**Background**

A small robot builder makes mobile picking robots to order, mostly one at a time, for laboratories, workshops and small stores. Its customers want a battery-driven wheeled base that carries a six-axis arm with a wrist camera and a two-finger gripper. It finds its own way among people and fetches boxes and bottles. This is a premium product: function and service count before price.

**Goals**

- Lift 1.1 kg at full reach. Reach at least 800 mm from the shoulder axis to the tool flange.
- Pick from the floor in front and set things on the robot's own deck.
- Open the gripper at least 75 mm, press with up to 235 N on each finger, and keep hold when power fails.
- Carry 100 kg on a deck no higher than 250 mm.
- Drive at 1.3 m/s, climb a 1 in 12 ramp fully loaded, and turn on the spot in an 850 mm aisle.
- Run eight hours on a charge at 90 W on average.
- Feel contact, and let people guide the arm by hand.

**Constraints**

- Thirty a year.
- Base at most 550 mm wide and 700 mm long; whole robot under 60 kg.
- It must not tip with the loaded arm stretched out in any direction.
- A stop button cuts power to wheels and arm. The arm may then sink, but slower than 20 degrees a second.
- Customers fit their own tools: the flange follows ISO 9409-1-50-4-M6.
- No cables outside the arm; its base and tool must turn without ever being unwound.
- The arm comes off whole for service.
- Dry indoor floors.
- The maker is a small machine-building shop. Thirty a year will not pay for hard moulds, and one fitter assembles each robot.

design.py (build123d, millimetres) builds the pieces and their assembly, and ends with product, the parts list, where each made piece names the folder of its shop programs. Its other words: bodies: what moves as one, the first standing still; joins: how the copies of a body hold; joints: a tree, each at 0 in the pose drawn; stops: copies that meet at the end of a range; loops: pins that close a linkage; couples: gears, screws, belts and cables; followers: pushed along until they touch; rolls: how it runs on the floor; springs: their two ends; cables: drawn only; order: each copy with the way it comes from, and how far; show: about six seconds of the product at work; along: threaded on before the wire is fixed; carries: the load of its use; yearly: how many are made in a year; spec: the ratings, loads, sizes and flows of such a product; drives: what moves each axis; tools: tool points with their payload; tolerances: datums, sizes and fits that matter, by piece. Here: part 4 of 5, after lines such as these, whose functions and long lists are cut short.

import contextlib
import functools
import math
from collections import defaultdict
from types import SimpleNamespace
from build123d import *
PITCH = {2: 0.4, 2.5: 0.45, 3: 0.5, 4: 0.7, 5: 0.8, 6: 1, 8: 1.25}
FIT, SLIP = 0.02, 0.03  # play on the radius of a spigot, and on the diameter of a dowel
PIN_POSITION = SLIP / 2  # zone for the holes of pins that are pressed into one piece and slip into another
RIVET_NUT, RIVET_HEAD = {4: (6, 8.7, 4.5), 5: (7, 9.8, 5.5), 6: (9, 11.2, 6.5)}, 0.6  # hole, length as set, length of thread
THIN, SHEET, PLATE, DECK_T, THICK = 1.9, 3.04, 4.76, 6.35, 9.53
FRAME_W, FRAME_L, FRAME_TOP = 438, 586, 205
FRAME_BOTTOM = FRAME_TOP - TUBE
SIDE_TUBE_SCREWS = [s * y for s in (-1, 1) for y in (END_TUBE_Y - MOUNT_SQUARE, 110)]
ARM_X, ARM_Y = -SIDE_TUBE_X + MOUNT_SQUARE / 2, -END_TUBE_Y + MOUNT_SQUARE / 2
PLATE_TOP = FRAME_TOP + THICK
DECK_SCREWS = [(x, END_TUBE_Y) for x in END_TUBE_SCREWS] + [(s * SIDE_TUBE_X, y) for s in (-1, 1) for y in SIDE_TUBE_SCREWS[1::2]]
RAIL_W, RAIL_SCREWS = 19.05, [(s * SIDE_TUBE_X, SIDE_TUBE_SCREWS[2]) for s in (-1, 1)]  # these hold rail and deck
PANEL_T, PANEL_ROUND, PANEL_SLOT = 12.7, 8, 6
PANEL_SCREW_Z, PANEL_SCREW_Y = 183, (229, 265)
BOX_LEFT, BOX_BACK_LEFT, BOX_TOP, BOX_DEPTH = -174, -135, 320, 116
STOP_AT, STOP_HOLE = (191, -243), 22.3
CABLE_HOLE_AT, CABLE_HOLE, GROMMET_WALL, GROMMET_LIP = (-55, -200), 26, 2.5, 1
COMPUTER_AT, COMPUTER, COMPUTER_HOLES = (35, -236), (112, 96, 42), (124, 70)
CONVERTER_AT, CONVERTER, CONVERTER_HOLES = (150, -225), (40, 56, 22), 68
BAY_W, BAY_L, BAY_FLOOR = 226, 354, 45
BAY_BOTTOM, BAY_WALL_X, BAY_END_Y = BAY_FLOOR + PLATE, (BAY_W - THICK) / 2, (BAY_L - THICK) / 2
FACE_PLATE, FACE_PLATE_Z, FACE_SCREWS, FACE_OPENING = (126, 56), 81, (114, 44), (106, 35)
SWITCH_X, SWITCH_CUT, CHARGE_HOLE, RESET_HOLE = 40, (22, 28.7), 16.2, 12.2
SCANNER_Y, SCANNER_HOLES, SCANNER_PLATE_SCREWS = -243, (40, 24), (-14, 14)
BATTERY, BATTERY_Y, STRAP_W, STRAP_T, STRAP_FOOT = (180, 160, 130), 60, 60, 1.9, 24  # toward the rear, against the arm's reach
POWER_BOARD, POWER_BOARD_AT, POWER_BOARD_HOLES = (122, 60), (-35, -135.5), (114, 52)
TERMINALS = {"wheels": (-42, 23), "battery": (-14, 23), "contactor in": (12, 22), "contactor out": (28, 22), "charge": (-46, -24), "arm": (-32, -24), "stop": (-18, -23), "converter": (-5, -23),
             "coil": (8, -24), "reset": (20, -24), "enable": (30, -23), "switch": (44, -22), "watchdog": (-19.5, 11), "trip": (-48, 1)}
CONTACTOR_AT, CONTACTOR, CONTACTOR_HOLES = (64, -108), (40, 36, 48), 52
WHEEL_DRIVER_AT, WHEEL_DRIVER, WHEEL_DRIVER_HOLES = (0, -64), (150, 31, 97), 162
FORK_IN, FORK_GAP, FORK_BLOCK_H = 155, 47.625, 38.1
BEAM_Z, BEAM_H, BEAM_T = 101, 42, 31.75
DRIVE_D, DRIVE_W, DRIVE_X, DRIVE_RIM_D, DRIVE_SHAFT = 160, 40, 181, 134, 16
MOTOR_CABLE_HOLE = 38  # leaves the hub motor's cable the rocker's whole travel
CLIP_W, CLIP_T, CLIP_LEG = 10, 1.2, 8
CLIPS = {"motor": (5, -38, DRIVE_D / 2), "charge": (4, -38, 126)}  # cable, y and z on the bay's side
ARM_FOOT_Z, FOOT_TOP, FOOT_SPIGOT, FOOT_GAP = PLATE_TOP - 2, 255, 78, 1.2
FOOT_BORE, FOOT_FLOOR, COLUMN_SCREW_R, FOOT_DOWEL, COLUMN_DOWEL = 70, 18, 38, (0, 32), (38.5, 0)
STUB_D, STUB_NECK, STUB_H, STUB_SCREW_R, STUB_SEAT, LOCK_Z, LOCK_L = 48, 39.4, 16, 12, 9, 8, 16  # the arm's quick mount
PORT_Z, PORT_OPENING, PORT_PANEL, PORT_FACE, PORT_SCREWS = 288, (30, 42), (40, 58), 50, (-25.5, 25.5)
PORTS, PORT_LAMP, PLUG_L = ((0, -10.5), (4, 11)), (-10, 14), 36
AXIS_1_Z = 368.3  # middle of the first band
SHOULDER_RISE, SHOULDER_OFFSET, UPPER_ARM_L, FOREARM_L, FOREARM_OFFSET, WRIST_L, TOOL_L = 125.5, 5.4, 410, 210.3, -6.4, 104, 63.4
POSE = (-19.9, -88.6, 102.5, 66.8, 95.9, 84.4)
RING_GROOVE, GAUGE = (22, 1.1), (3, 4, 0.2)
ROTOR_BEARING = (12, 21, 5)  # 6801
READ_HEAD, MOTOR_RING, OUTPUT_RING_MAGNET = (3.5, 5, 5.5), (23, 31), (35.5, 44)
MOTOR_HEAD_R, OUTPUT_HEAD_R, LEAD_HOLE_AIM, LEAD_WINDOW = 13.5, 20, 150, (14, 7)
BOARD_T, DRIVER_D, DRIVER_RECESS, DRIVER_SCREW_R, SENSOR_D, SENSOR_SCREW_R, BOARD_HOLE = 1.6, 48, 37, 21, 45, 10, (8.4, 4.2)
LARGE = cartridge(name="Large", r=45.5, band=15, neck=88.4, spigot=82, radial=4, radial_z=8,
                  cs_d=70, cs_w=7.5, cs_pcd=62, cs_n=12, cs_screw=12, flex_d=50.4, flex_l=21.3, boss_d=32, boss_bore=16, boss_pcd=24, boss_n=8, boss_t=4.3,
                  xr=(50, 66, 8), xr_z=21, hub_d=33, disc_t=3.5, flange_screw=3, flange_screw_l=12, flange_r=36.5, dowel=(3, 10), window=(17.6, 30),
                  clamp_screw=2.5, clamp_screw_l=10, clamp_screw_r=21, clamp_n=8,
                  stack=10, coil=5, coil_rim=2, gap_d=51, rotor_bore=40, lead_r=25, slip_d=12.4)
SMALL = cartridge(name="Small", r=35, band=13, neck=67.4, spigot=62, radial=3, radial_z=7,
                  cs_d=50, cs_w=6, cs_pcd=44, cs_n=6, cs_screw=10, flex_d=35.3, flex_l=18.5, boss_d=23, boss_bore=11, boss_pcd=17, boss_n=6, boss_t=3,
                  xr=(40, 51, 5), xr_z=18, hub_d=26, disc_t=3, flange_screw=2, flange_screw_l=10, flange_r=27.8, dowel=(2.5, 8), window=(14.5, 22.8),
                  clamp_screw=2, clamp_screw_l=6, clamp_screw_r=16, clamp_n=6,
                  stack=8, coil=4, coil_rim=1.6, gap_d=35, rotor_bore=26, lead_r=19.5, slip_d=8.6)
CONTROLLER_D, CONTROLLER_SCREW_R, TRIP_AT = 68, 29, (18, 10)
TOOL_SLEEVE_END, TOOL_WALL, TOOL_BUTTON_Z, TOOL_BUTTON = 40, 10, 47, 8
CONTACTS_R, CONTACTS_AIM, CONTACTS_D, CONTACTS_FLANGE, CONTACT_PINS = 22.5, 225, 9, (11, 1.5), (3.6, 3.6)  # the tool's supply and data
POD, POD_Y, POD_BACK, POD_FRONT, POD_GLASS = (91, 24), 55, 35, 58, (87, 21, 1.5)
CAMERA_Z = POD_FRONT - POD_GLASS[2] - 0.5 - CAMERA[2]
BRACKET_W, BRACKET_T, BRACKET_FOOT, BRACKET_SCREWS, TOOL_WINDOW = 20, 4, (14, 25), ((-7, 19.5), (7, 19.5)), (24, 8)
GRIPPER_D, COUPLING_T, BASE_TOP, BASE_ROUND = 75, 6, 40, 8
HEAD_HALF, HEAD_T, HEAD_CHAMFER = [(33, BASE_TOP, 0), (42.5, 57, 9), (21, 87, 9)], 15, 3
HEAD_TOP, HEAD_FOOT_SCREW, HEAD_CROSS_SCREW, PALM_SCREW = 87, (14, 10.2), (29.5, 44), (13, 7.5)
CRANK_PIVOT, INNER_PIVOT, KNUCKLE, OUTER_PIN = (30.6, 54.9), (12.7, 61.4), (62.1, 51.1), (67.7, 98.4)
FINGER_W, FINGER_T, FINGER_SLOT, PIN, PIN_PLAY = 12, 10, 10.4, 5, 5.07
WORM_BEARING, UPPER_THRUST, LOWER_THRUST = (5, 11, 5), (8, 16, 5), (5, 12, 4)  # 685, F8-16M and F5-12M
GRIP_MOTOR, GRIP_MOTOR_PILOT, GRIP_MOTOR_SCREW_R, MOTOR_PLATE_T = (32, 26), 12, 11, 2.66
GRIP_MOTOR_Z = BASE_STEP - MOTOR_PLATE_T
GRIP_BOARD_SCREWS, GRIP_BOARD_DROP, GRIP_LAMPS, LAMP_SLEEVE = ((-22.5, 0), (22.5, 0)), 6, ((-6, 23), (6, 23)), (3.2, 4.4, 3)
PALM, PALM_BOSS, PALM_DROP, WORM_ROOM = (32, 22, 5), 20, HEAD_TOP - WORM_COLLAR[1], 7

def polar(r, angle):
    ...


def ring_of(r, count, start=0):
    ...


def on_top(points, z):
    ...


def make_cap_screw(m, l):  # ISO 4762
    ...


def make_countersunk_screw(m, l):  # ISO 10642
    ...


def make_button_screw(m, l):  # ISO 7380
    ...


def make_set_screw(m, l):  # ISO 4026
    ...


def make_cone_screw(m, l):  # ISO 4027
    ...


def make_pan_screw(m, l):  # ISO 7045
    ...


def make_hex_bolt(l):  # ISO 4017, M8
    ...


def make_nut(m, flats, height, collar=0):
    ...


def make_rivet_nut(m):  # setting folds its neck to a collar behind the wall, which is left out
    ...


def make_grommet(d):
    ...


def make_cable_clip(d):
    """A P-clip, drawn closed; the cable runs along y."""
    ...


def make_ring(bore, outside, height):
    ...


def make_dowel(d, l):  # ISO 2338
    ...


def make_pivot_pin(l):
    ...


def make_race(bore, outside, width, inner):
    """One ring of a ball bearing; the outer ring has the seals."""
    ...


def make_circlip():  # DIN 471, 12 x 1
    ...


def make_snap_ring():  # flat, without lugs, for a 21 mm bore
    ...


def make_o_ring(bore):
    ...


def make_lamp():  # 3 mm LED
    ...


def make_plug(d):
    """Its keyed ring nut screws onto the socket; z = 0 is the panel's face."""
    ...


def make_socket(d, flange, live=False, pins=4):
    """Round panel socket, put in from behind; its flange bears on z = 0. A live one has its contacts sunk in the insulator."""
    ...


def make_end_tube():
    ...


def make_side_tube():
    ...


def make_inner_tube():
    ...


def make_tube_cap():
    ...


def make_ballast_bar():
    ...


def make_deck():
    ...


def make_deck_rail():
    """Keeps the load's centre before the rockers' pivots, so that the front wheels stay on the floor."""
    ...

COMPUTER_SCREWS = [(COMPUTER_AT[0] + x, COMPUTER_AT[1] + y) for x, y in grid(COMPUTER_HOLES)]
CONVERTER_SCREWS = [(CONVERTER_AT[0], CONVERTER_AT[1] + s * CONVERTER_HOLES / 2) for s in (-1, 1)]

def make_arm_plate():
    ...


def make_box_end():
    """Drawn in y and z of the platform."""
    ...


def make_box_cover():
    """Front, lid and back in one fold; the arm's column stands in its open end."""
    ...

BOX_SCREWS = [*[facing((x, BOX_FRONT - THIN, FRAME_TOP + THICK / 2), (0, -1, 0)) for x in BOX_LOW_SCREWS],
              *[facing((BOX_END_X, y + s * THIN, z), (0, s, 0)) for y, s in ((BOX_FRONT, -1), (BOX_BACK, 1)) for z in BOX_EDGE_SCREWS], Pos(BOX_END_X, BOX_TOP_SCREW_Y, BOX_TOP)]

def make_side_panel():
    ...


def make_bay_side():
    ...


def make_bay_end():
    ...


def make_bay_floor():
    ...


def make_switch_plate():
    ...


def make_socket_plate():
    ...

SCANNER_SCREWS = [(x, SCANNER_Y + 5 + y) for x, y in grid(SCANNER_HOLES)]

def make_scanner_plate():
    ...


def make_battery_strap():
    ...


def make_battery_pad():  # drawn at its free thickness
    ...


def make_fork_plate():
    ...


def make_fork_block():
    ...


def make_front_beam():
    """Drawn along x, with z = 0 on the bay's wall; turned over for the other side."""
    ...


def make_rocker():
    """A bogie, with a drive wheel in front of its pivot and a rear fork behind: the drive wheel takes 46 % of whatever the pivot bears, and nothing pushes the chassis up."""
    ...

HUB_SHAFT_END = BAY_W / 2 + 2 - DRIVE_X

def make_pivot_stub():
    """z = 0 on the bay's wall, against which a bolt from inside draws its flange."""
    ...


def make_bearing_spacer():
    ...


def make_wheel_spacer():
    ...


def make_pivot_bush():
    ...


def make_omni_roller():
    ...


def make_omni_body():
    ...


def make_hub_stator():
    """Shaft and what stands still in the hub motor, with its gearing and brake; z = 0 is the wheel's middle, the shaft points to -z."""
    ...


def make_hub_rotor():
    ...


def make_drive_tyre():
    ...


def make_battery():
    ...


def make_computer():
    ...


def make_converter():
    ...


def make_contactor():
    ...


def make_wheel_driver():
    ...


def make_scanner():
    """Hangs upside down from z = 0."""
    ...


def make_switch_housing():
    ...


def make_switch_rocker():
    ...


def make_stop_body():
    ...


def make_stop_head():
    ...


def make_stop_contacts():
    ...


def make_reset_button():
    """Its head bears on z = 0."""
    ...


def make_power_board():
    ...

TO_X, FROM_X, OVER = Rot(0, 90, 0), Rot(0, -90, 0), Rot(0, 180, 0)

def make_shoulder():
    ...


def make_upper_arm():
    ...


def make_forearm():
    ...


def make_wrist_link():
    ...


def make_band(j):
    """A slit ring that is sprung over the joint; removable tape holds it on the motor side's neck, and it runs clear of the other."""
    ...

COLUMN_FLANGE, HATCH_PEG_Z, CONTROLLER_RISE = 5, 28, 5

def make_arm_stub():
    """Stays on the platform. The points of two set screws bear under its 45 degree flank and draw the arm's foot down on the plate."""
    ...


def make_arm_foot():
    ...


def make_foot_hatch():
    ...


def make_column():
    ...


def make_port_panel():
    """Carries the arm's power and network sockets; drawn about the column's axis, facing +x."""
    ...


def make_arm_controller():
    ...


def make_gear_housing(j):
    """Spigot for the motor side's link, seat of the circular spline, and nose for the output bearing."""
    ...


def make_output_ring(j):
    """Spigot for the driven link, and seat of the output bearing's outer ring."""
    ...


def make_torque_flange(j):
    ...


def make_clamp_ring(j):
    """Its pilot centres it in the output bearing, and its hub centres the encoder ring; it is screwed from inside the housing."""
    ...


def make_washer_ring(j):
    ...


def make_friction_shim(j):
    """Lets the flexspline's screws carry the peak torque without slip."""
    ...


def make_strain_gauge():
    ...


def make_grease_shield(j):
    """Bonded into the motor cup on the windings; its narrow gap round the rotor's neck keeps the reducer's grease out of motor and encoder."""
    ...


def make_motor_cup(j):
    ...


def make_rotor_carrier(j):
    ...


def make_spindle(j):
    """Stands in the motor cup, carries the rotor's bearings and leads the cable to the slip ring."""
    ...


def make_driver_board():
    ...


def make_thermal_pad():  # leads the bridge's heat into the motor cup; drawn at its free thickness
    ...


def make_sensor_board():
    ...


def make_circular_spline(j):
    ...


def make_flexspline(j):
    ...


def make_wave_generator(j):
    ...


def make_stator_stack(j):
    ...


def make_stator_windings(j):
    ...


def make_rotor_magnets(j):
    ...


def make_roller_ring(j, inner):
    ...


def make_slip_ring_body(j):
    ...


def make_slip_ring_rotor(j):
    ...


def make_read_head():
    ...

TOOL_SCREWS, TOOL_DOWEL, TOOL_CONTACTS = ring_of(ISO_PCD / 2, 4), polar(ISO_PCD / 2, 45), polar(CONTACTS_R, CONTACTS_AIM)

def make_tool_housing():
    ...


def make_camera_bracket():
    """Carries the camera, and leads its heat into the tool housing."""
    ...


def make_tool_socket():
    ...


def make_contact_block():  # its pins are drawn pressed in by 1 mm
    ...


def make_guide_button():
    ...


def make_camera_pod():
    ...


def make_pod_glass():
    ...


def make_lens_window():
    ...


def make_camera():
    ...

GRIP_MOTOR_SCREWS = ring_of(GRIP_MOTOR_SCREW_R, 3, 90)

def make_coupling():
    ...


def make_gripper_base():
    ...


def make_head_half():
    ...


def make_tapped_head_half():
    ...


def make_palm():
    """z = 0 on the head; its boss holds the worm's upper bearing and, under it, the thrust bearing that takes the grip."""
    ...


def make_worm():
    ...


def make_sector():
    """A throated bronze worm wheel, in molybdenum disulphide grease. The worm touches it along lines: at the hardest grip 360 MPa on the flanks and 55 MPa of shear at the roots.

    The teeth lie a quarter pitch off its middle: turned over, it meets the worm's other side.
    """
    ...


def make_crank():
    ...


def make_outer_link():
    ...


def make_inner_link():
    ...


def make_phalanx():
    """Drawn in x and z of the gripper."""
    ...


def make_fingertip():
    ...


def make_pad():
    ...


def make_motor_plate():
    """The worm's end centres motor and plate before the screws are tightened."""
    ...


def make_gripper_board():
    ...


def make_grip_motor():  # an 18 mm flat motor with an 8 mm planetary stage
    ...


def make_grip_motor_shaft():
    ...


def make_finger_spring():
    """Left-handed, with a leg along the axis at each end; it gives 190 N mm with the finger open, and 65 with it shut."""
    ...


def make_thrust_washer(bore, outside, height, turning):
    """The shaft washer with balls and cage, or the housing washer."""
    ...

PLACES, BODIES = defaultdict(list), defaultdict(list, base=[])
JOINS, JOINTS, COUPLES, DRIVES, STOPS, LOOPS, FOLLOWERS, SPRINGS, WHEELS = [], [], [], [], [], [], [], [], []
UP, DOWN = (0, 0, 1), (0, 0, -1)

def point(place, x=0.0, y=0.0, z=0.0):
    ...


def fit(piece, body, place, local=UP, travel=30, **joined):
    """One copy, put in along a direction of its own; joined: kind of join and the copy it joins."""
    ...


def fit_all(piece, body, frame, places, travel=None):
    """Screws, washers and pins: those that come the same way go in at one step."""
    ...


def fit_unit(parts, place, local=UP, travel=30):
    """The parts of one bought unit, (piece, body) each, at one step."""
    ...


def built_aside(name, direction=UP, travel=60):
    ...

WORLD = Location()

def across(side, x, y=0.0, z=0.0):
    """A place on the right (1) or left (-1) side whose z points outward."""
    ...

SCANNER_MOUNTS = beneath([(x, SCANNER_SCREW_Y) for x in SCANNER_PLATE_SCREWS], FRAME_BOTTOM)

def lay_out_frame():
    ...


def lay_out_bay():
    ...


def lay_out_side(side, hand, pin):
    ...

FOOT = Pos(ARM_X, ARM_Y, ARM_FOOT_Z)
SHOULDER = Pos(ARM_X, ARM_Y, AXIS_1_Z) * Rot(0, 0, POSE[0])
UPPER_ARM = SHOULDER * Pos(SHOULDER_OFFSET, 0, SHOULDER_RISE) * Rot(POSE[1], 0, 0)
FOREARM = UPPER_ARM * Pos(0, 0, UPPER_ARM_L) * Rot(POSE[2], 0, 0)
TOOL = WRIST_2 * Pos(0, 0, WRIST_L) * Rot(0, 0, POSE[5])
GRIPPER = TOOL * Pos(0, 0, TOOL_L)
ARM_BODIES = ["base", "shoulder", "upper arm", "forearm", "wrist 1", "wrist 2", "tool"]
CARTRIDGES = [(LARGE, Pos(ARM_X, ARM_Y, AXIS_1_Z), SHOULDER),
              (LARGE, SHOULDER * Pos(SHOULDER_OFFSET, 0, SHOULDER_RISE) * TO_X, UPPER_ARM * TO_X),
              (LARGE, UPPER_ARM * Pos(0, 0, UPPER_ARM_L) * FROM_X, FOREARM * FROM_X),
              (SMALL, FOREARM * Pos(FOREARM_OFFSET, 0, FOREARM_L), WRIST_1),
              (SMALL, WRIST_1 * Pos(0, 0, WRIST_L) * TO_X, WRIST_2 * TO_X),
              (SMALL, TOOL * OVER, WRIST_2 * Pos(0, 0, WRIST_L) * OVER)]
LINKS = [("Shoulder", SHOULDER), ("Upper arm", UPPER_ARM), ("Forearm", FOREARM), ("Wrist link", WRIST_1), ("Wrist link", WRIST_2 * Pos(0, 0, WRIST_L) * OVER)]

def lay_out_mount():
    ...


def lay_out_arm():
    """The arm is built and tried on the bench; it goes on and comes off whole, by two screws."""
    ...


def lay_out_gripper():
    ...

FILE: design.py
def lay_out_covers():
    fit("Computer", "base", Pos(*COMPUTER_AT, PLATE_TOP), UP, 50)
    fit("Converter", "base", Pos(*CONVERTER_AT, PLATE_TOP), UP, 50)
    fit_all("Button screw M4x10", "base", WORLD, on_top(COMPUTER_SCREWS + CONVERTER_SCREWS, PLATE_TOP + 2))
    stop = Pos(*STOP_AT, BOX_TOP)
    with built_aside("box cover", UP, 130):
        fit("Box cover", "base", WORLD)
        fit_unit([("Stop button body", "base"), ("Stop button head", "base")], stop, UP, 25)
        fit("Stop button nut", "base", stop * Pos(0, 0, -THIN) * OVER, UP, 22)
        fit("Stop button contacts", "base", stop, DOWN, 12)
    fit_all("Pan screw M3x8", "base", WORLD, BOX_SCREWS)
    for s in (-1, 1):
        fit("Side panel", "base", across(s, FRAME_W / 2))
        fit_all("Pan screw M5x25", "base", WORLD, [across(s, FRAME_W / 2 + PANEL_T, e * y, PANEL_SCREW_Z) for e in (-1, 1) for y in PANEL_SCREW_Y])

def lay_out():
    lay_out_frame()
    for side, hand, pin in zip((-1, 1), ("left", "right"), lay_out_bay()):
        lay_out_side(side, hand, pin)
    with built_aside("scanner", DOWN, 30):
        fit("Scanner plate", "base", Pos(0, 0, FRAME_BOTTOM - SHEET))
        fit("Laser scanner", "base", Pos(0, SCANNER_Y, FRAME_BOTTOM - SHEET), DOWN, 10)
        fit_all("Button screw M3x8", "base", WORLD, on_top(SCANNER_SCREWS, FRAME_BOTTOM))
    fit_all("Button screw M4x12", "base", WORLD, [place * Pos(0, 0, SHEET) for place in SCANNER_MOUNTS])
    fit("Deck", "base", Pos(0, 0, FRAME_TOP))
    fit_all("Countersunk screw M6x20", "base", WORLD, on_top(DECK_SCREWS, FRAME_TOP + DECK_T))
    fit("Deck rail", "base", Pos(0, SIDE_TUBE_SCREWS[2], FRAME_TOP + DECK_T))
    fit_all("Countersunk screw M6x40", "base", WORLD, on_top(RAIL_SCREWS, FRAME_TOP + DECK_T + RAIL_W))
    lay_out_mount()
    lay_out_arm()
    lay_out_gripper()
    lay_out_covers()


lay_out()


# ================================================================== cables, all
CABLES = []
RED, DARK, GREY = "#c02020 rubber", "black rubber", "grey rubber"
LEGS = ((-1.1, RED), (1.1, DARK))  # the two leads of a lamp or button


def cable(d, finish, body, place, *corners, ends_on=None):
    """Straight runs between the corners, bent at a little over three diameters."""
    at = [Vector(point(place, *corner)) for corner in corners]
    ways = [(b - a).normalized() for a, b in zip(at, at[1:])]
    through = [(at[0], ways[0])]
    for corner, u, v in zip(at[1:], ways, ways[1:]):
        back = 3.3 * d * math.tan(math.radians(u.get_angle(v) / 2))
        through += [(corner - u * back, u), (corner + v * back, v)]
    through.append((at[-1], ways[-1]))
    bodies = [body] * (len(through) - 1) + [ends_on or body]
    CABLES.append({"d": d, "finish": finish, "through": [[b, [round(c, 2) for c in p], [round(c, 4) for c in u]] for b, (p, u) in zip(bodies, through)]})


def wire_platform():
    board, pole, lid = BAY_BOTTOM + 8 + BOARD_T, BAY_BOTTOM + BATTERY[2] + 4, BAY_BOTTOM + CONTACTOR[2]
    (hx, hy), (cx, cy), lane, tabs = CABLE_HOLE_AT, CONTACTOR_AT, BATTERY[0] / 2 + 7, -BAY_L / 2 - THIN + 26
    T = {name: (POWER_BOARD_AT[0] + x, POWER_BOARD_AT[1] + y) for name, (x, y) in TERMINALS.items()}
    up = lambda name, z, dx=0: [(T[name][0] + dx, T[name][1], board), (T[name][0] + dx, T[name][1], z)]
    run = lambda d, finish, *corners, **more: cable(d, finish, "base", WORLD, *corners, **more)
    run(5, RED, *up("battery", pole + 6, 3.75), (20, -92, pole + 6), (65, -70, pole), (65, BATTERY_Y - 62, pole))
    run(5, DARK, *up("battery", pole, -3.75), (-65, -70, pole), (-65, BATTERY_Y - 62, pole))
    for name, dx, z in (("contactor in", 11, 150), ("contactor out", -11, 138)):
        run(5, RED, *up(name, z), (cx + dx, cy + 8, z), (cx + dx, cy + 8, lid))
    run(4, GREY, *up("coil", 118), (cx, cy - 11, 118), (cx, cy - 11, lid))  # coil and mirror contact
    run(4, GREY, *up("switch", 81), (SWITCH_X - 8.6, tabs - 3, 81))
    driver, side, dy = BAY_BOTTOM + WHEEL_DRIVER[2], WHEEL_DRIVER[0] / 2, WHEEL_DRIVER_AT[1]
    clipped = lambda name, y, s=-1: (s * (BAY_W / 2 - THICK - CLIP_T - CLIPS[name][0] / 2), y, CLIPS[name][2])
    run(7, DARK, *up("wheels", driver + 25), (-72, dy, driver + 25), (-72, dy, driver))
    run(3, GREY, *up("enable", driver + 12), (-4, dy, driver + 12), (-4, dy, driver))
    behind = BAY_L / 2 - 23  # between the battery and the rear wall
    run(4, DARK, *up("charge", CLIPS["charge"][2]), clipped("charge", -88), clipped("charge", behind), (-SWITCH_X, behind, FACE_PLATE_Z), (-SWITCH_X, BAY_L / 2 - 9, FACE_PLATE_Z))
    for leg, colour in LEGS:
        z = 128 + 1.5 * leg
        run(1.2, colour, *up("reset", z, leg), (lane - 3, -140, z), (lane - 3, behind - 2, z), (SWITCH_X, behind - 2, FACE_PLATE_Z + 1.5 * leg), (SWITCH_X, BAY_L / 2 + THIN - 16, FACE_PLATE_Z + 1.5 * leg))
    for s, hand in ((-1, "left"), (1, "right")):
        run(5, GREY, (s * side, dy, DRIVE_D / 2), clipped("motor", dy, s), clipped("motor", -26, s), (s * (lane - 2), 0, DRIVE_D / 2), (s * DRIVE_X, 0, DRIVE_D / 2), ends_on=f"{hand} rocker")
    under = FRAME_BOTTOM + 12
    (power, network), plug = PORTS, ARM_X + PORT_FACE + PLUG_L
    rise = lambda name, dx, dy, z: [*up(name, under), (hx + dx, hy + dy, under), (hx + dx, hy + dy, z)]
    run(6, DARK, *rise("arm", -6, 0, PORT_Z + power[1]), (plug + 24, ARM_Y + power[0], PORT_Z + power[1]), (plug, ARM_Y + power[0], PORT_Z + power[1]))
    run(2, GREY, *rise("trip", -5.5, 5.8, PORT_Z + power[1] + 4.2), (plug + 24, ARM_Y + power[0], PORT_Z + power[1] + 4.2), (plug, ARM_Y + power[0], PORT_Z + power[1] + 4.2))
    run(4, GREY, *rise("stop", 0, 6.5, 268), (STOP_AT[0] - 40, hy + 6.5, 268), (STOP_AT[0], hy - 2, 280), (STOP_AT[0], STOP_AT[1] + 20, 280))
    case, converter = (COMPUTER_AT[0] - COMPUTER[0] / 2, COMPUTER_AT[0] + COMPUTER[0] / 2), (CONVERTER_AT[0], CONVERTER_AT[1], PLATE_TOP + CONVERTER[2])
    run(4, DARK, *rise("converter", 6, 2, 262), (converter[0], hy - 4, 262), (converter[0], hy - 4, converter[2]))
    run(4, DARK, (CONVERTER_AT[0] - CONVERTER[0] / 2, CONVERTER_AT[1], 224), (case[1], CONVERTER_AT[1], 224))
    run(2.5, GREY, *rise("watchdog", 0, 0.5, 246), (case[0], hy - 20, 246))
    run(4, GREY, (case[0], -275, 236), (-45, -275, 236), (-45, ARM_Y + network[0], PORT_Z + network[1]), (plug, ARM_Y + network[0], PORT_Z + network[1]))
    run(4, GREY, (case[0], hy - 6, 236), (hx - 1, hy - 6, 236), (hx - 1, hy - 6, 159), (hx - 1, SCANNER_Y + 5, 159), (-25, SCANNER_Y + 5, 159))
    run(3, GREY, (case[0], hy - 3.5, 228), (hx + 5, hy - 3.5, 228), (hx + 5, hy - 3.5, 196), (-20, hy - 3.5, 196), (-20, dy, 196), (-20, dy, driver))


def wire_arm():
    top = FOOT_FLOOR + CONTROLLER_RISE + BOARD_T
    for (y, z), d, x in zip(PORTS, (5, 4), (16, 4)):
        cable(d, DARK, "base", FOOT, (PORT_FACE - 11.5, y, PORT_Z + z - ARM_FOOT_Z), (x, y, PORT_Z + z - ARM_FOOT_Z), (x, y, top))
    power = PORT_Z + PORTS[0][1] - ARM_FOOT_Z
    cable(2, GREY, "base", FOOT, (PORT_FACE - 11.5, PORTS[0][0] + 4.2, power), (*TRIP_AT, power), (*TRIP_AT, top))
    for leg, colour in LEGS:
        y, z = PORT_LAMP[0], PORT_Z + PORT_LAMP[1] - leg - ARM_FOOT_Z
        cable(1, colour, "base", FOOT, (PORT_FACE - 7.5, y, z), (20 + leg, y, z), (20 + leg, y, top))
    cable(4, DARK, "base", FOOT, (-19, 0, top), (-19, 0, AXIS_1_Z + LARGE.cup_end - BOARD_T - ARM_FOOT_Z))
    for k, (j, stator, output) in enumerate(CARTRIDGES):
        fixed, driven = ARM_BODIES[k:k + 2][::-1 if k == 5 else 1]
        cable(4, DARK, fixed, stator, (0, 0, j.cup_end - BOARD_T), (0, 0, j.boss_z - 9))  # driver board to slip ring
        cable(4, DARK, driven, output, (0, 0, j.hub_top - 3), (0, 0, j.hub_top + BOARD_T))  # slip ring to sensor board
        foil, over = j.disc_top + 0.3, j.hub_top + BOARD_T
        cable(0.5, GREY, driven, output, (0, -j.gauge_r - GAUGE[1] / 2, foil), (0, -j.gauge_r - 5.5, foil), (0, -j.gauge_r - 5.5, over + 1.5), (0, 4.5 - SENSOR_D / 2, over + 0.3))  # flat lead of the strain gauges
        coil = j.gap_d / 2 + 2
        cable(2, RED, fixed, stator, (*polar(coil, LEAD_HOLE_AIM), j.stack_z - j.coil), (*polar(2 * j.lead_r - coil, LEAD_HOLE_AIM), j.cup_end))  # phases
    sensor, driver = [[j.hub_top + BOARD_T for j in (LARGE, SMALL)], [BOARD_T - j.cup_end for j in (LARGE, SMALL)]]
    shoulder = SHOULDER_OFFSET - driver[0] - 1.6
    cable(3, DARK, "shoulder", SHOULDER, (-17, 0, sensor[0]), (-17, 0, 48), (shoulder, 0, 78), (shoulder, 0, SHOULDER_RISE - 19))
    cable(4, DARK, "upper arm", UPPER_ARM, (sensor[0] + 2, 0, 18), (sensor[0] + 2, 0, 55), (36, 0, 110), (36, 0, UPPER_ARM_L - 110), (driver[0] + 2, 0, UPPER_ARM_L - 50), (driver[0] + 2, 0, UPPER_ARM_L - 19))
    cable(4, DARK, "forearm", FOREARM, (-sensor[0] - 2, 0, 18), (-sensor[0] - 2, 0, 60), (FOREARM_OFFSET - 19, 0, 125), (FOREARM_OFFSET - 19, 0, FOREARM_L - driver[1]))
    for body, (_, place), board in zip(("wrist 1", "wrist 2"), LINKS[3:], (driver[1], sensor[1])):
        cable(3, DARK, body, place, (-17, 0, sensor[1]), (-17, 0, 42), (-board - 1.5, 0, 72), (-board - 1.5, 0, WRIST_L - 19))
    under = CAMERA_Z - BRACKET_T - 1.6
    cable(3, GREY, "tool", TOOL, (0, 12, driver[1]), (0, 20, under), (0, POD_Y, under), (BRACKET_W / 2 + 5, POD_Y, under), (BRACKET_W / 2 + 12, POD_Y, CAMERA_Z))
    for s in (-1, 1):
        for leg, colour in LEGS:
            cable(1, colour, "tool", TOOL, (s * 12, leg, driver[1]), (s * 12, leg, TOOL_BUTTON_Z), (s * (SMALL.r - 8), leg, TOOL_BUTTON_Z))
    board = GRIP_MOTOR_Z - GRIP_BOARD_DROP - BOARD_T
    cable(3, DARK, "tool", TOOL, (*polar(CONTACTS_R - 2, CONTACTS_AIM), driver[1]), (*TOOL_CONTACTS, TOOL_L - TOOL_WALL - CONTACTS_FLANGE[1]))
    cable(3, DARK, "tool", GRIPPER, (*TOOL_CONTACTS, COUPLING_T + CONTACTS_FLANGE[1]), (*TOOL_CONTACTS, board))
    for d, colour, aim in ((2, RED, -45), (1.5, GREY, 135)):  # the motor's phases and its Hall sensors
        cable(d, colour, "tool", GRIPPER, (*polar(24, aim), board), (*polar(24, aim), 10), (*polar(GRIP_MOTOR[0] / 2, aim), 10))
    for x, y in GRIP_LAMPS:
        for leg, colour in LEGS:
            cable(0.8, colour, "tool", GRIPPER, (x + leg, y, board + BOARD_T), (x + leg, y, BASE_TOP - 9))


wire_platform()
wire_arm()


def copies(piece, shape):
    return [place * shape for place in PLACES[piece]]


if __name__ == "__main__":
    assembly = Compound(children=[
        *copies("End tube", make_end_tube()),  # End tube
        *copies("Inner tube", make_inner_tube()),  # Inner tube
        *copies("Side tube", make_side_tube()),  # Side tube
        *copies("Ballast bar", make_ballast_bar()),  # Ballast bar
        *copies("Tube cap", make_tube_cap()),  # Tube cap
        *copies("Rivet nut M6", make_rivet_nut(6)),  # Rivet nut M6
        *copies("Rivet nut M5", make_rivet_nut(5)),  # Rivet nut M5
        *copies("Rivet nut M4", make_rivet_nut(4)),  # Rivet nut M4
        *copies("Bay floor", make_bay_floor()),  # Bay floor
        *copies("Bay side", make_bay_side()),  # Bay side
        *copies("Button screw M4x12", make_button_screw(4, 12)),  # Button screw M4x12
        *copies("Bay end", make_bay_end()),  # Bay end
        *copies("Cap screw M4x20", make_cap_screw(4, 20)),  # Cap screw M4x20
        *copies("Front beam", make_front_beam()),  # Front beam
        *copies("Pivot stub", make_pivot_stub()),  # Pivot stub
        *copies("Cap screw M6x20", make_cap_screw(6, 20)),  # Cap screw M6x20
        *copies("Grommet", make_grommet(CABLE_HOLE)),  # Grommet
        *copies("Large grommet", make_grommet(MOTOR_CABLE_HOLE)),  # Large grommet
        *copies("Cable clip 5", make_cable_clip(5)),  # Cable clip 5
        *copies("Button screw M4x10", make_button_screw(4, 10)),  # Button screw M4x10
        *copies("Cable clip 4", make_cable_clip(4)),  # Cable clip 4
        *copies("Dowel 12x30", make_dowel(12, 30)),  # Dowel 12x30
        *copies("Spacer M3x8", make_ring(3.2, 6, 8)),  # Spacer M3x8
        *copies("Power board", make_power_board()),  # Power board
        *copies("Cap screw M3x14", make_cap_screw(3, 14)),  # Cap screw M3x14
        *copies("Contactor", make_contactor()),  # Contactor
        *copies("Wheel driver", make_wheel_driver()),  # Wheel driver
        *copies("Button screw M4x6", make_button_screw(4, 6)),  # Button screw M4x6
        *copies("Spacer M4x10", make_ring(4.2, 8, 10)),  # Spacer M4x10
        *copies("Cap screw M4x14", make_cap_screw(4, 14)),  # Cap screw M4x14
        *copies("Battery", make_battery()),  # Battery
        *copies("Battery strap", make_battery_strap()),  # Battery strap
        *copies("Battery pad", make_battery_pad()),  # Battery pad
        *copies("Switch plate", make_switch_plate()),  # Switch plate
        *copies("Main switch housing", make_switch_housing()),  # Main switch housing
        *copies("Main switch rocker", make_switch_rocker()),  # Main switch rocker
        *copies("Socket plate", make_socket_plate()),  # Socket plate
        *copies("Charging socket", make_socket(16, 19, True)),  # Charging socket
        *copies("Charging socket nut", make_nut(16, 18, 2)),  # Charging socket nut
        *copies("Reset button", make_reset_button()),  # Reset button
        *copies("Reset button nut", make_nut(12, 14, 2)),  # Reset button nut
        *copies("Cap screw M5x12", make_cap_screw(5, 12)),  # Cap screw M5x12
        *copies("Rocker", make_rocker()),  # Rocker
        *copies("Pivot bush", make_pivot_bush()),  # Pivot bush
        *copies("Hub motor stator", make_hub_stator()),  # Hub motor stator
        *copies("Hub motor rotor", make_hub_rotor()),  # Hub motor rotor
        *copies("Hub motor tyre", make_drive_tyre()),  # Hub motor tyre
        *copies("Shaft nut M16", make_nut(16, 24, 8)),  # Shaft nut M16
        *copies("Set screw M8x12", make_set_screw(8, 12)),  # Set screw M8x12
        *copies("Large washer M8", make_ring(8.4, 24, 2)),  # Large washer M8
        *copies("Hex bolt M8x16", make_hex_bolt(16)),  # Hex bolt M8x16
        *copies("Fork plate", make_fork_plate()),  # Fork plate
        *copies("Fork block", make_fork_block()),  # Fork block
        *copies("Hex bolt M8x70", make_hex_bolt(70)),  # Hex bolt M8x70
        *copies("Omni wheel body", make_omni_body()),  # Omni wheel body
        *copies("Omni wheel roller", make_omni_roller()),  # Omni wheel roller
        *copies("Bearing 608 inner ring", make_race(8, 22, 7, True)),  # Bearing 608 inner ring
        *copies("Bearing 608 outer ring", make_race(8, 22, 7, False)),  # Bearing 608 outer ring
        *copies("Bearing spacer", make_bearing_spacer()),  # Bearing spacer
        *copies("Wheel spacer", make_wheel_spacer()),  # Wheel spacer
        *copies("Washer M8", make_ring(8.4, 16, 1.6)),  # Washer M8
        *copies("Lock nut M8", make_nut(8, 13, 6.8, 2.4)),  # Lock nut M8
        *copies("Scanner plate", make_scanner_plate()),  # Scanner plate
        *copies("Laser scanner", make_scanner()),  # Laser scanner
        *copies("Button screw M3x8", make_button_screw(3, 8)),  # Button screw M3x8
        *copies("Deck", make_deck()),  # Deck
        *copies("Countersunk screw M6x20", make_countersunk_screw(6, 20)),  # Countersunk screw M6x20
        *copies("Deck rail", make_deck_rail()),  # Deck rail
        *copies("Countersunk screw M6x40", make_countersunk_screw(6, 40)),  # Countersunk screw M6x40
        *copies("Arm plate", make_arm_plate()),  # Arm plate
        *copies("Box end", make_box_end()),  # Box end
        *copies("Countersunk screw M3x16", make_countersunk_screw(3, 16)),  # Countersunk screw M3x16
        *copies("Cap screw M6x16", make_cap_screw(6, 16)),  # Cap screw M6x16
        *copies("Arm stub", make_arm_stub()),  # Arm stub
        *copies("Arm foot", make_arm_foot()),  # Arm foot
        *copies("Spacer M3x5", make_ring(3.2, 6, 5)),  # Spacer M3x5
        *copies("Cone screw M8x16", make_cone_screw(8, LOCK_L)),  # Cone screw M8x16
        *copies("Arm controller", make_arm_controller()),  # Arm controller
        *copies("Foot hatch", make_foot_hatch()),  # Foot hatch
        *copies("Column", make_column()),  # Column
        *copies("Cap screw M3x10", make_cap_screw(3, 10)),  # Cap screw M3x10
        *copies("Port panel", make_port_panel()),  # Port panel
        *copies("Power socket", make_socket(16, 19)),  # Power socket
        *copies("Socket nut M16", make_nut(16, 18, 2)),  # Socket nut M16
        *copies("Network socket", make_socket(12, 15, pins=8)),  # Network socket
        *copies("Socket nut M12", make_nut(12, 14, 2)),  # Socket nut M12
        *copies("Green lamp", make_lamp()),  # Green lamp
        *copies("Power plug", make_plug(16)),  # Power plug
        *copies("Network plug", make_plug(12)),  # Network plug
        *copies("Large output ring", make_output_ring(LARGE)),  # Large output ring
        *copies("Dowel 2.5x8", make_dowel(2.5, 8)),  # Dowel 2.5x8
        *copies("Large roller bearing inner ring", make_roller_ring(LARGE, True)),  # Large roller bearing inner ring
        *copies("Large roller bearing outer ring", make_roller_ring(LARGE, False)),  # Large roller bearing outer ring
        *copies("Large gear housing", make_gear_housing(LARGE)),  # Large gear housing
        *copies("Large clamp ring", make_clamp_ring(LARGE)),  # Large clamp ring
        *copies("Countersunk screw M2.5x8", make_countersunk_screw(2.5, 8)),  # Countersunk screw M2.5x8
        *copies("Output encoder ring", make_ring(*OUTPUT_RING_MAGNET, 1)),  # Output encoder ring
        *copies("Large torque flange", make_torque_flange(LARGE)),  # Large torque flange
        *copies("Large output seal", make_o_ring(30)),  # Large output seal
        *copies("Strain gauge", make_strain_gauge()),  # Strain gauge
        *copies("Large slip ring body", make_slip_ring_body(LARGE)),  # Large slip ring body
        *copies("Large slip ring rotor", make_slip_ring_rotor(LARGE)),  # Large slip ring rotor
        *copies("Countersunk screw M3x12", make_countersunk_screw(3, 12)),  # Countersunk screw M3x12
        *copies("Large friction shim", make_friction_shim(LARGE)),  # Large friction shim
        *copies("Large flexspline", make_flexspline(LARGE)),  # Large flexspline
        *copies("Large washer ring", make_washer_ring(LARGE)),  # Large washer ring
        *copies("Cap screw M3x12", make_cap_screw(3, 12)),  # Cap screw M3x12
        *copies("Large circular spline", make_circular_spline(LARGE)),  # Large circular spline
        *copies("Large motor cup", make_motor_cup(LARGE)),  # Large motor cup
        *copies("Large stator stack", make_stator_stack(LARGE)),  # Large stator stack
        *copies("Large stator windings", make_stator_windings(LARGE)),  # Large stator windings
        *copies("Large spindle", make_spindle(LARGE)),  # Large spindle
        *copies("Bearing 6801 inner ring", make_race(*ROTOR_BEARING, True)),  # Bearing 6801 inner ring
        *copies("Bearing 6801 outer ring", make_race(*ROTOR_BEARING, False)),  # Bearing 6801 outer ring
        *copies("Circlip 12", make_circlip()),  # Circlip 12
        *copies("Large rotor carrier", make_rotor_carrier(LARGE)),  # Large rotor carrier
        *copies("Snap ring 21", make_snap_ring()),  # Snap ring 21
        *copies("Large rotor magnets", make_rotor_magnets(LARGE)),  # Large rotor magnets
        *copies("Motor encoder ring", make_ring(*MOTOR_RING, 1)),  # Motor encoder ring
        *copies("Large grease shield", make_grease_shield(LARGE)),  # Large grease shield
        *copies("Large wave generator", make_wave_generator(LARGE)),  # Large wave generator
        *copies("Cap screw M2.5x10", make_cap_screw(2.5, 10)),  # Cap screw M2.5x10
        *copies("Cap screw M2x6", make_cap_screw(2, 6)),  # Cap screw M2x6
        *copies("Driver board", make_driver_board()),  # Driver board
        *copies("Encoder read head", make_read_head()),  # Encoder read head
        *copies("Thermal pad", make_thermal_pad()),  # Thermal pad
        *copies("Sensor board", make_sensor_board()),  # Sensor board
        *copies("Cap screw M2x5", make_cap_screw(2, 5)),  # Cap screw M2x5
        *copies("Countersunk screw M4x8", make_countersunk_screw(4, 8)),  # Countersunk screw M4x8
        *copies("Shoulder", make_shoulder()),  # Shoulder
        *copies("Large band", make_band(LARGE)),  # Large band
        *copies("Upper arm", make_upper_arm()),  # Upper arm
        *copies("Forearm", make_forearm()),  # Forearm
        *copies("Small output ring", make_output_ring(SMALL)),  # Small output ring
        *copies("Small roller bearing inner ring", make_roller_ring(SMALL, True)),  # Small roller bearing inner ring
        *copies("Small roller bearing outer ring", make_roller_ring(SMALL, False)),  # Small roller bearing outer ring
        *copies("Small gear housing", make_gear_housing(SMALL)),  # Small gear housing
        *copies("Small clamp ring", make_clamp_ring(SMALL)),  # Small clamp ring
        *copies("Small torque flange", make_torque_flange(SMALL)),  # Small torque flange
        *copies("Small output seal", make_o_ring(23)),  # Small output seal
        *copies("Small slip ring body", make_slip_ring_body(SMALL)),  # Small slip ring body
        *copies("Small slip ring rotor", make_slip_ring_rotor(SMALL)),  # Small slip ring rotor
        *copies("Countersunk screw M2x10", make_countersunk_screw(2, 10)),  # Countersunk screw M2x10
        *copies("Small friction shim", make_friction_shim(SMALL)),  # Small friction shim
        *copies("Small flexspline", make_flexspline(SMALL)),  # Small flexspline
        *copies("Small washer ring", make_washer_ring(SMALL)),  # Small washer ring
        *copies("Small circular spline", make_circular_spline(SMALL)),  # Small circular spline
        *copies("Small motor cup", make_motor_cup(SMALL)),  # Small motor cup
        *copies("Small stator stack", make_stator_stack(SMALL)),  # Small stator stack
        *copies("Small stator windings", make_stator_windings(SMALL)),  # Small stator windings
        *copies("Small spindle", make_spindle(SMALL)),  # Small spindle
        *copies("Small rotor carrier", make_rotor_carrier(SMALL)),  # Small rotor carrier
        *copies("Small rotor magnets", make_rotor_magnets(SMALL)),  # Small rotor magnets
        *copies("Small grease shield", make_grease_shield(SMALL)),  # Small grease shield
        *copies("Small wave generator", make_wave_generator(SMALL)),  # Small wave generator
        *copies("Small driver board", make_driver_board()),  # Small driver board
        *copies("Countersunk screw M3x8", make_countersunk_screw(3, 8)),  # Countersunk screw M3x8
        *copies("Wrist link", make_wrist_link()),  # Wrist link
        *copies("Small band", make_band(SMALL)),  # Small band
        *copies("Tool housing", make_tool_housing()),  # Tool housing
        *copies("Camera pod", make_camera_pod()),  # Camera pod
        *copies("Camera bracket", make_camera_bracket()),  # Camera bracket
        *copies("Cap screw M2x10", make_cap_screw(2, 10)),  # Cap screw M2x10
        *copies("Camera", make_camera()),  # Camera
        *copies("Pod glass", make_pod_glass()),  # Pod glass
        *copies("Lens window", make_lens_window()),  # Lens window
        *copies("Tool socket", make_tool_socket()),  # Tool socket
        *copies("Guide button", make_guide_button()),  # Guide button
        *copies("Dowel 6x12", make_dowel(6, 12)),  # Dowel 6x12
        *copies("Coupling", make_coupling()),  # Coupling
        *copies("Contact block", make_contact_block()),  # Contact block
        *copies("Countersunk screw M6x14", make_countersunk_screw(6, 14)),  # Countersunk screw M6x14
        *copies("Gripper base", make_gripper_base()),  # Gripper base
        *copies("Bearing 685 inner ring", make_race(*WORM_BEARING, True)),  # Bearing 685 inner ring
        *copies("Bearing 685 outer ring", make_race(*WORM_BEARING, False)),  # Bearing 685 outer ring
        *copies("Lower thrust bearing shaft washer", make_thrust_washer(*LOWER_THRUST, True)),  # Lower thrust bearing shaft washer
        *copies("Lower thrust bearing housing washer", make_thrust_washer(*LOWER_THRUST, False)),  # Lower thrust bearing housing washer
        *copies("Worm", make_worm()),  # Worm
        *copies("Head half", make_head_half()),  # Head half
        *copies("Tapped head half", make_tapped_head_half()),  # Tapped head half
        *copies("Pivot pin 5x24", make_pivot_pin(24)),  # Pivot pin 5x24
        *copies("Crank", make_crank()),  # Crank
        *copies("Sector", make_sector()),  # Sector
        *copies("Dowel 3x10", make_dowel(3, 10)),  # Dowel 3x10
        *copies("Cap screw M2.5x16", make_cap_screw(2.5, 16)),  # Cap screw M2.5x16
        *copies("Status lamp", make_lamp()),  # Status lamp
        *copies("Upper thrust bearing shaft washer", make_thrust_washer(*UPPER_THRUST, True)),  # Upper thrust bearing shaft washer
        *copies("Upper thrust bearing housing washer", make_thrust_washer(*UPPER_THRUST, False)),  # Upper thrust bearing housing washer
        *copies("Palm", make_palm()),  # Palm
        *copies("Motor plate", make_motor_plate()),  # Motor plate
        *copies("Lamp sleeve", make_ring(*LAMP_SLEEVE)),  # Lamp sleeve
        *copies("Gripper motor", make_grip_motor()),  # Gripper motor
        *copies("Gripper motor shaft", make_grip_motor_shaft()),  # Gripper motor shaft
        *copies("Countersunk screw M2x6", make_countersunk_screw(2, 6)),  # Countersunk screw M2x6
        *copies("Cap screw M2.5x8", make_cap_screw(2.5, 8)),  # Cap screw M2.5x8
        *copies("Spacer M2.5x6", make_ring(2.7, 5, GRIP_BOARD_DROP)),  # Spacer M2.5x6
        *copies("Gripper board", make_gripper_board()),  # Gripper board
        *copies("Finger spring", make_finger_spring()),  # Finger spring
        *copies("Inner link", make_inner_link()),  # Inner link
        *copies("Pivot pin 5x14", make_pivot_pin(14)),  # Pivot pin 5x14
        *copies("Outer link", make_outer_link()),  # Outer link
        *copies("Dowel 4x24", make_dowel(4, 24)),  # Dowel 4x24
        *copies("Phalanx", make_phalanx()),  # Phalanx
        *copies("Fingertip", make_fingertip()),  # Fingertip
        *copies("Button screw M3x12", make_button_screw(3, 12)),  # Button screw M3x12
        *copies("Pad", make_pad()),  # Pad
        *copies("Pivot pin 5x26", make_pivot_pin(26)),  # Pivot pin 5x26
        *copies("Cap screw M4x25", make_cap_screw(4, 25)),  # Cap screw M4x25
        *copies("Computer", make_computer()),  # Computer
        *copies("Converter", make_converter()),  # Converter
        *copies("Box cover", make_box_cover()),  # Box cover
        *copies("Stop button body", make_stop_body()),  # Stop button body
        *copies("Stop button head", make_stop_head()),  # Stop button head
        *copies("Stop button nut", make_ring(22, 29, 6)),  # Stop button nut
        *copies("Stop button contacts", make_stop_contacts()),  # Stop button contacts
        *copies("Pan screw M3x8", make_pan_screw(3, 8)),  # Pan screw M3x8
        *copies("Side panel", make_side_panel()),  # Side panel
        *copies("Pan screw M5x25", make_pan_screw(5, 25)),  # Pan screw M5x25
    ])

AL, AL_SHEET, AL_CAST, AL_HARD = "aluminium 6061-T6", "aluminium 5052-H32", "aluminium A356", "aluminium 7075-T6"
MILD, C45, ALLOY = "mild steel S235", "steel C45", "alloy steel 42CrMo4"
WHITE, BLACK, BLACK_ANODISED, BRIGHT, PALE = "#f2f2f2 paint", "#151517 paint", "#19191c anodised", "aluminium", "#dfe0e8 paint"
MADE = [  # material, finish, pieces
    (MILD, BLACK, ["End tube", "Side tube", "Inner tube", "Tube cap", "Ballast bar", "Fork plate"]),
    (AL, BLACK, ["Bay side", "Bay end", "Bay floor", "Scanner plate", "Front beam", "Rocker", "Fork block", "Deck rail"]),
    (AL, BRIGHT, ["Arm plate", "Motor plate", "Palm", "Phalanx", "Bearing spacer", "Wheel spacer", "Camera bracket"]),
    (AL, PALE, ["Box end", "Deck"]),
    (AL_SHEET, PALE, ["Box cover"]),
    (AL_SHEET, "#b9bcb8 paint", ["Switch plate", "Socket plate"]),
    (MILD, "zinc steel", ["Battery strap"]),
    (C45, "steel", ["Pivot stub", "Arm stub", "Large spindle", "Small spindle", "Large clamp ring", "Small clamp ring"]),
    (ALLOY, "steel", ["Worm"]),
    (MILD, "steel", ["Large washer ring", "Small washer ring"]),
    ("acetal (POM)", "#f2f2f2 plastic", ["Side panel"]),
    ("PET", "#e8e4d8 plastic", ["Large grease shield", "Small grease shield"]),
    (AL, WHITE, ["Arm foot", "Column", "Tool housing"]),
    (AL_CAST, WHITE, ["Shoulder", "Upper arm", "Forearm", "Wrist link"]),
    ("PA12", WHITE, ["Large band", "Small band", "Foot hatch", "Camera pod"]),
    ("PA12", "#202022 plastic", ["Port panel"]),
    ("acrylic", "#0c0c0e plastic", ["Pod glass"]),
    (AL, BRIGHT, [f"{size} {part}" for size in ("Large", "Small") for part in ("gear housing", "output ring", "motor cup", "rotor carrier")]),
    (AL_HARD, BRIGHT, ["Large torque flange", "Small torque flange", "Crank"]),
    (AL_HARD, BLACK_ANODISED, ["Inner link"]),
    (AL, BLACK_ANODISED, ["Coupling", "Gripper base", "Head half", "Tapped head half", "Outer link", "Fingertip"]),
    ("phosphor bronze", "bronze", ["Sector"]),
    ("rubber NBR", "black rubber", ["Pad"]),
    ("FR4", "green", ["Power board", "Arm controller", "Driver board", "Small driver board", "Sensor board", "Gripper board"]),
]
STANDARDS = {"Cap screw": "ISO4762", "Countersunk screw": "ISO10642", "Button screw": "ISO7380", "Pan screw": "ISO7045", "Set screw": "ISO4026", "Hex bolt": "ISO4017",
             "Dowel": "ISO2338", "Washer": "ISO7089", "Lock nut": "ISO7040"}


def thread(male, d, pitch, z0, z1, x=0, y=0):
    return {"male": male, "d": d, "pitch": pitch, "from": [x, y, z0], "to": [x, y, z1]}


def unit(bought, **parts):
    """A bought unit; each of its parts has material, finish, grams and perhaps threads."""
    return {name.replace("_", " "): {"bought": bought, "material": material, "finish": finish, "grams": grams, **({"threads": threads} if threads else {})}
            for name, (material, finish, grams, *threads) in parts.items()}

PIECES = {name: {"folder": name.lower().replace(" ", "_"), "material": material, "finish": finish} for material, finish, names in MADE for name in names}
PIECES |= {name: {"bought": f"{STANDARDS[kind]} {size}"} for name in PLACES for kind, _, size in [name.rpartition(" ")] if kind in STANDARDS}
PIECES |= {name: {"bought": "BEARING " + name.split()[1]} for name in PLACES if name.startswith("Bearing") and name.endswith("ring")}
PIECES |= {name: {"bought": f"aluminium round spacer {name.split()[1].replace('x', ' x ')}, plain", "material": "aluminium", "finish": "aluminium"} for name in PLACES if name.startswith("Spacer")}
PIECES |= {name: {"bought": f"hardened dowel pin 5 m6 x {name.rpartition('x')[2]}, steel, ground between centres", "material": "hardened steel, 60 HRC", "finish": "steel"} for name in PLACES if name.startswith("Pivot pin")}
PIECES |= {f"Rivet nut M{m}": {"bought": f"blind rivet nut M{m}, small countersunk head, sheet 1.5-3.5, steel", "material": "steel", "finish": "zinc steel", "threads": [thread(False, m, PITCH[m], threaded - l, -l)]}
           for m, (d, l, threaded) in RIVET_NUT.items()}
PIECES |= {f"Cable clip {d}": {"bought": f"nylon P-clip for a {d} mm cable, 10 wide, M4", "material": "PA6", "finish": "black plastic", "grams": 0.6} for d, y, z in CLIPS.values()}
for name in ("Large band", "Small band"):
    PIECES[name]["flexible"] = True
PIECES["Box cover"]["inside"] = BLACK
PIECES |= {
    "Large output seal": {"bought": "ORING 30x2"}, "Small output seal": {"bought": "ORING 23x2"},
    "Green lamp": {"bought": "LED 3", "finish": "#30e040 plastic"}, "Status lamp": {"bought": "LED 3", "finish": "#3050e0 plastic"},
    "Circlip 12": {"bought": "shaft circlip DIN 471 12 x 1, groove 11.5 x 1.1", "material": "spring steel", "finish": "blackened steel", "grams": 0.5, "flexible": True},
    "Snap ring 21": {"bought": "flat bore snap ring SB 21, groove 22 x 1.1", "material": "spring steel", "finish": "blackened steel", "grams": 0.8, "flexible": True},
    "Finger spring": {"bought": "torsion spring, wire 1.2, 10.7 outside, 4.5 turns, left hand, axial legs", "material": "spring steel", "finish": "steel", "grams": 1.2, "flexible": True},
    "Grommet": {"bought": "rubber grommet for a 26 mm hole, 26 x 21, 9.5 mm panel", "material": "rubber", "finish": "black rubber", "grams": 3, "flexible": True},
    "Large grommet": {"bought": "rubber grommet for a 38 mm hole, 38 x 33, 9.5 mm panel", "material": "rubber", "finish": "black rubber", "grams": 5, "flexible": True},
    **unit("self-adhesive foam pad 56 x 30 x 5", Battery_pad=("foam", "black rubber", 1.5)),
    **unit("self-adhesive thermal gap pad 10 x 6 x 2, 6 W/mK, insulating", Thermal_pad=("silicone", "grey rubber", 0.35)),
    **unit("diamond friction shim for a size 20 flexspline", Large_friction_shim=("steel", "steel", 0.6)),
    **unit("diamond friction shim for a size 14 flexspline", Small_friction_shim=("steel", "steel", 0.3)),
    **unit("foil strain gauge, full shear bridge, 1000 ohms", Strain_gauge=("polyimide", "#c8862a plastic", 0.01)),
    **unit("thrust ball bearing F8-16M, 8 x 16 x 5", Upper_thrust_bearing_shaft_washer=("bearing steel 100Cr6", "steel", 2.6), Upper_thrust_bearing_housing_washer=("bearing steel 100Cr6", "steel", 1.6)),
    **unit("thrust ball bearing F5-12M, 5 x 12 x 4", Lower_thrust_bearing_shaft_washer=("bearing steel 100Cr6", "steel", 1.3), Lower_thrust_bearing_housing_washer=("bearing steel 100Cr6", "steel", 0.8)),
    **unit("large washer ISO 7093 M8", Large_washer_M8=("steel", "zinc steel", 6)),
    "Shaft nut M16": {"bought": "ISO4035 M16x1.5"},
    **unit("socket set screw with cone point ISO 4027 M8 x 16", Cone_screw_M8x16=("steel", "blackened steel", 4, thread(True, 8, 1.25, 0, 3 - LOCK_L))),
    **unit("flanged sintered bronze bush 3/4 x 7/8 x 1/2 inch", Pivot_bush=("sintered bronze", "bronze", 13)),
    **unit("double omni wheel 125 mm, 16 polyurethane rollers, 68 kg", Omni_wheel_body=("PA6", "#8b8d90 plastic", 190), Omni_wheel_roller=("TPU", "#3a3c40 plastic", 9)),
    **unit("geared hub servo motor 160 mm, 24 V, 150 W, 6 N m, 18 N m peak, with encoder, spring brake of 12 N m and tyre",
           Hub_motor_stator=("steel", "steel", 1500, thread(True, 16, 1.5, HUB_SHAFT_END, FORK_IN - BEAM_T + 1 - DRIVE_X)),
           Hub_motor_rotor=("aluminium", "#2a2b2e paint", 1150), Hub_motor_tyre=("rubber", "#8e9092 rubber", 300)),
    **unit("lithium iron phosphate battery 25.6 V 30 Ah with protection board and thermistor", Battery=("ABS", "black plastic", 6200)),
    **unit("contactor 24 V coil, 18 to 32 V, 50 A DC, with mirror contact", Contactor=("PA6", "black plastic", 190)),
    **unit("two-channel servo driver for hub motors, 24 V, 2 x 15 A, two brake outputs, enable input, CAN", Wheel_driver=("aluminium", "black paint", 420)),
    **unit("fanless computer 12 V 25 W, Ethernet, 100BASE-T1, CAN, Wi-Fi, watchdog relay output", Computer=("aluminium", "black paint", 620)),
    **unit("DC converter 24 V to 12 V, 5 A, input 18 to 36 V", Converter=("aluminium", "aluminium", 110)),
    **unit("laser scanner 270 degrees, 10 m, 12 to 24 V, 3.6 W, Ethernet", Laser_scanner=("PC", "black plastic", 130, *[thread(False, 3, 0.5, 0, -6, x, y - SCANNER_Y) for x, y in SCANNER_SCREWS])),
    **unit("snap-in rocker switch, 2-pole, 16 A, for a 22 x 28.7 cut-out", Main_switch_housing=("PA6", "black plastic", 9), Main_switch_rocker=("PA6", "black plastic", 2)),
    **unit("emergency stop button 22 mm with a flat 39 mm head, latching, 2 NC, 6 A", Stop_button_body=("PA6", "black plastic", 14, thread(True, 22, 1.5, -13, -0.5)), Stop_button_head=("PC", "#d8261c plastic", 12),
           Stop_button_nut=("PA6", "black plastic", 2, thread(False, 22, 1.5, 0, 6)), Stop_button_contacts=("PA6", "black plastic", 24)),
    **unit("panel push button 12 mm, 1 NO, 2 A", Reset_button=("PA6", "#2050c0 plastic", 3, thread(True, 12, 1, -10, 0)), Reset_button_nut=("zinc", "chrome", 1, thread(False, 12, 1, 0, 2))),
    **unit("round panel socket M16, keyed, 4 pins of 10 A", Power_socket=("zinc", "chrome", 10, thread(True, 16, 1, 0, 11.5)), Socket_nut_M16=("zinc", "chrome", 1.5, thread(False, 16, 1, 0, 2))),
    **unit("round panel socket M16, keyed, 4 sunk contacts of 10 A", Charging_socket=("zinc", "chrome", 11, thread(True, 16, 1, 0, 11.5)), Charging_socket_nut=("zinc", "chrome", 1.5, thread(False, 16, 1, 0, 2))),
    **unit("round cable plug M16, keyed, 4 ways of 10 A", Power_plug=("zinc", "black paint", 16, thread(False, 16, 1, 3.5, 9.2))),
    **unit("round cable plug M12, keyed, 8 ways, Ethernet", Network_plug=("zinc", "black paint", 9, thread(False, 12, 1, 3.5, 9.2))),
    **unit("round panel socket M12, keyed, 8 pins, Ethernet", Network_socket=("zinc", "chrome", 6, thread(True, 12, 1, 0, 11.5)), Socket_nut_M12=("zinc", "chrome", 1, thread(False, 12, 1, 0, 2))),
    **unit("strain wave reducer, size 20 high-torque cup set with hollow wave generator, 100 to 1, 52 N m, 107 N m peak", Large_circular_spline=("steel", "steel", 110), Large_flexspline=("steel", "steel", 45), Large_wave_generator=("steel", "steel", 84)),
    **unit("strain wave reducer, size 14 high-torque cup set with hollow wave generator, 100 to 1, 10 N m, 36 N m peak", Small_circular_spline=("steel", "steel", 45), Small_flexspline=("steel", "steel", 18), Small_wave_generator=("steel", "steel", 27)),
    **unit("frameless torque motor 70 x 10, bore 40, 0.75 N m, 24 V, 0.14 N m/A", Large_stator_stack=("steel", "steel", 85), Large_stator_windings=("copper", "copper", 80), Large_rotor_magnets=("steel", "chrome", 65)),
    **unit("frameless torque motor 50 x 8, bore 26, 0.25 N m, 24 V, 0.12 N m/A", Small_stator_stack=("steel", "steel", 40), Small_stator_windings=("copper", "copper", 43), Small_rotor_magnets=("steel", "chrome", 32)),
    **unit("crossed roller bearing 50 x 66 x 8, sealed", Large_roller_bearing_inner_ring=("steel", "steel", 40), Large_roller_bearing_outer_ring=("steel", "steel", 44)),
    **unit("crossed roller bearing 40 x 51 x 5, sealed", Small_roller_bearing_inner_ring=("steel", "steel", 15), Small_roller_bearing_outer_ring=("steel", "steel", 17)),
    **unit("capsule slip ring 12.4 mm, 2 x 10 A (15 A peak) and 5 signal ways, for 100 Mbit/s", Large_slip_ring_body=("PC", "black plastic", 8), Large_slip_ring_rotor=("PC", "black plastic", 2)),
    **unit("capsule slip ring 8.6 mm, 2 x 5 A (10 A peak) and 5 signal ways, for 100 Mbit/s", Small_slip_ring_body=("PC", "black plastic", 4), Small_slip_ring_rotor=("PC", "black plastic", 1)),
    **unit("magnetic encoder ring 44 x 35.5 x 1, absolute track", Output_encoder_ring=("steel", "blackened steel", 3)),
    **unit("magnetic encoder ring 31 x 23 x 1", Motor_encoder_ring=("steel", "blackened steel", 2)),
    **unit("magnetic encoder read head 5 V, solder-down", Encoder_read_head=("PA6", "black plastic", 0.3)),
    **unit("sealed contact socket 9 mm, keyed, 4 gold lands of 5 A, with lead and 120 ohm CAN end resistor", Tool_socket=("PA6", "black plastic", 1.5)),
    **unit("spring-pin block 9 mm, keyed, 4 pins of 5 A, with lead", Contact_block=("PA6", "black plastic", 1.2)),
    **unit("clear glass window 6 x 1.5, coated against reflection", Lens_window=("glass", "clear", 0.1)),
    **unit("silicone cable sleeve 4.4 x 3.2 x 3", Lamp_sleeve=("silicone", "black rubber", 0.03)),
    **unit("colour and depth camera module with its own processor, 24 V 2.5 W, single-pair Ethernet 100BASE-T1", Camera=("aluminium", "black paint", 14)),
    **unit("sealed push button 8 mm, 1 NO", Guide_button=("PA6", "#d8d8d8 plastic", 1)),
    **unit("flat brushless gear motor 32 x 26, 24 V, planetary 13 to 1, 0.65 N m at 25 % duty, 1.5 N m peak, 690 rpm, Hall sensors, hollow D shaft",
           Gripper_motor=("steel", "steel", 100, *[thread(False, 2, 0.4, 0, -5, x, y) for x, y in GRIP_MOTOR_SCREWS]), Gripper_motor_shaft=("steel", "steel", 3.8)),
}


def pinned(seat, register, holes, z):
    """A piece whose pin holes are reamed in one set-up and held to a close position from its seat and its register."""
    return {"general": "ISO 2768-mK", "datums": [point(WORLD, *seat), point(WORLD, *register)], "features": [{"at": point(WORLD, x, y, z), "size": "H7", "position": PIN_POSITION} for x, y in holes]}


TOLERANCES = {name: pinned((PALM[0] / 2, HEAD_TOP - 1, 0), (0, BASE_TOP, HEAD_T - 1), [(s * CRANK_PIVOT[0], CRANK_PIVOT[1]) for s in (-1, 1)], FINGER_SLOT) for name in ("Head half", "Tapped head half")}
for j in (LARGE, SMALL):
    dowels, seat = ring_of(j.flange_r, 3), j.xr[1] / 2
    TOLERANCES[f"{j.name} output ring"] = pinned((seat - 1, 0, j.xr_z), (seat, 0, j.xr_z + 2), dowels, j.ring_top - 2)
    TOLERANCES[f"{j.name} torque flange"] = pinned((seat - 1, 0, j.xr_top), (seat - FIT, 0, j.xr_top + 1), dowels, j.disc_top - 2)


def reaching(swing, shoulder, elbow, turn=0):
    """The axes' values with the gripper pointing down; angles from straight up, and from the front."""
    angles = (swing, shoulder, elbow, 0, 180 - shoulder - elbow, turn)
    return {f"axis {k + 1}": round(POSE[k] - a if k == 2 else a - POSE[k], 1) for k, a in enumerate(angles)}


product = {
    "name": "Mobile manipulator",
    "yearly": 30,
    "pieces": PIECES,
    "bodies": dict(BODIES),
    "joins": JOINS,
    "tolerances": TOLERANCES,
    "joints": JOINTS,
    "couples": COUPLES,
    "drives": DRIVES,
    "stops": STOPS,
    "loops": LOOPS,
    "followers": FOLLOWERS,
    "springs": SPRINGS,
    "rolls": {"along": [0, -1, 0], "wheels": WHEELS},
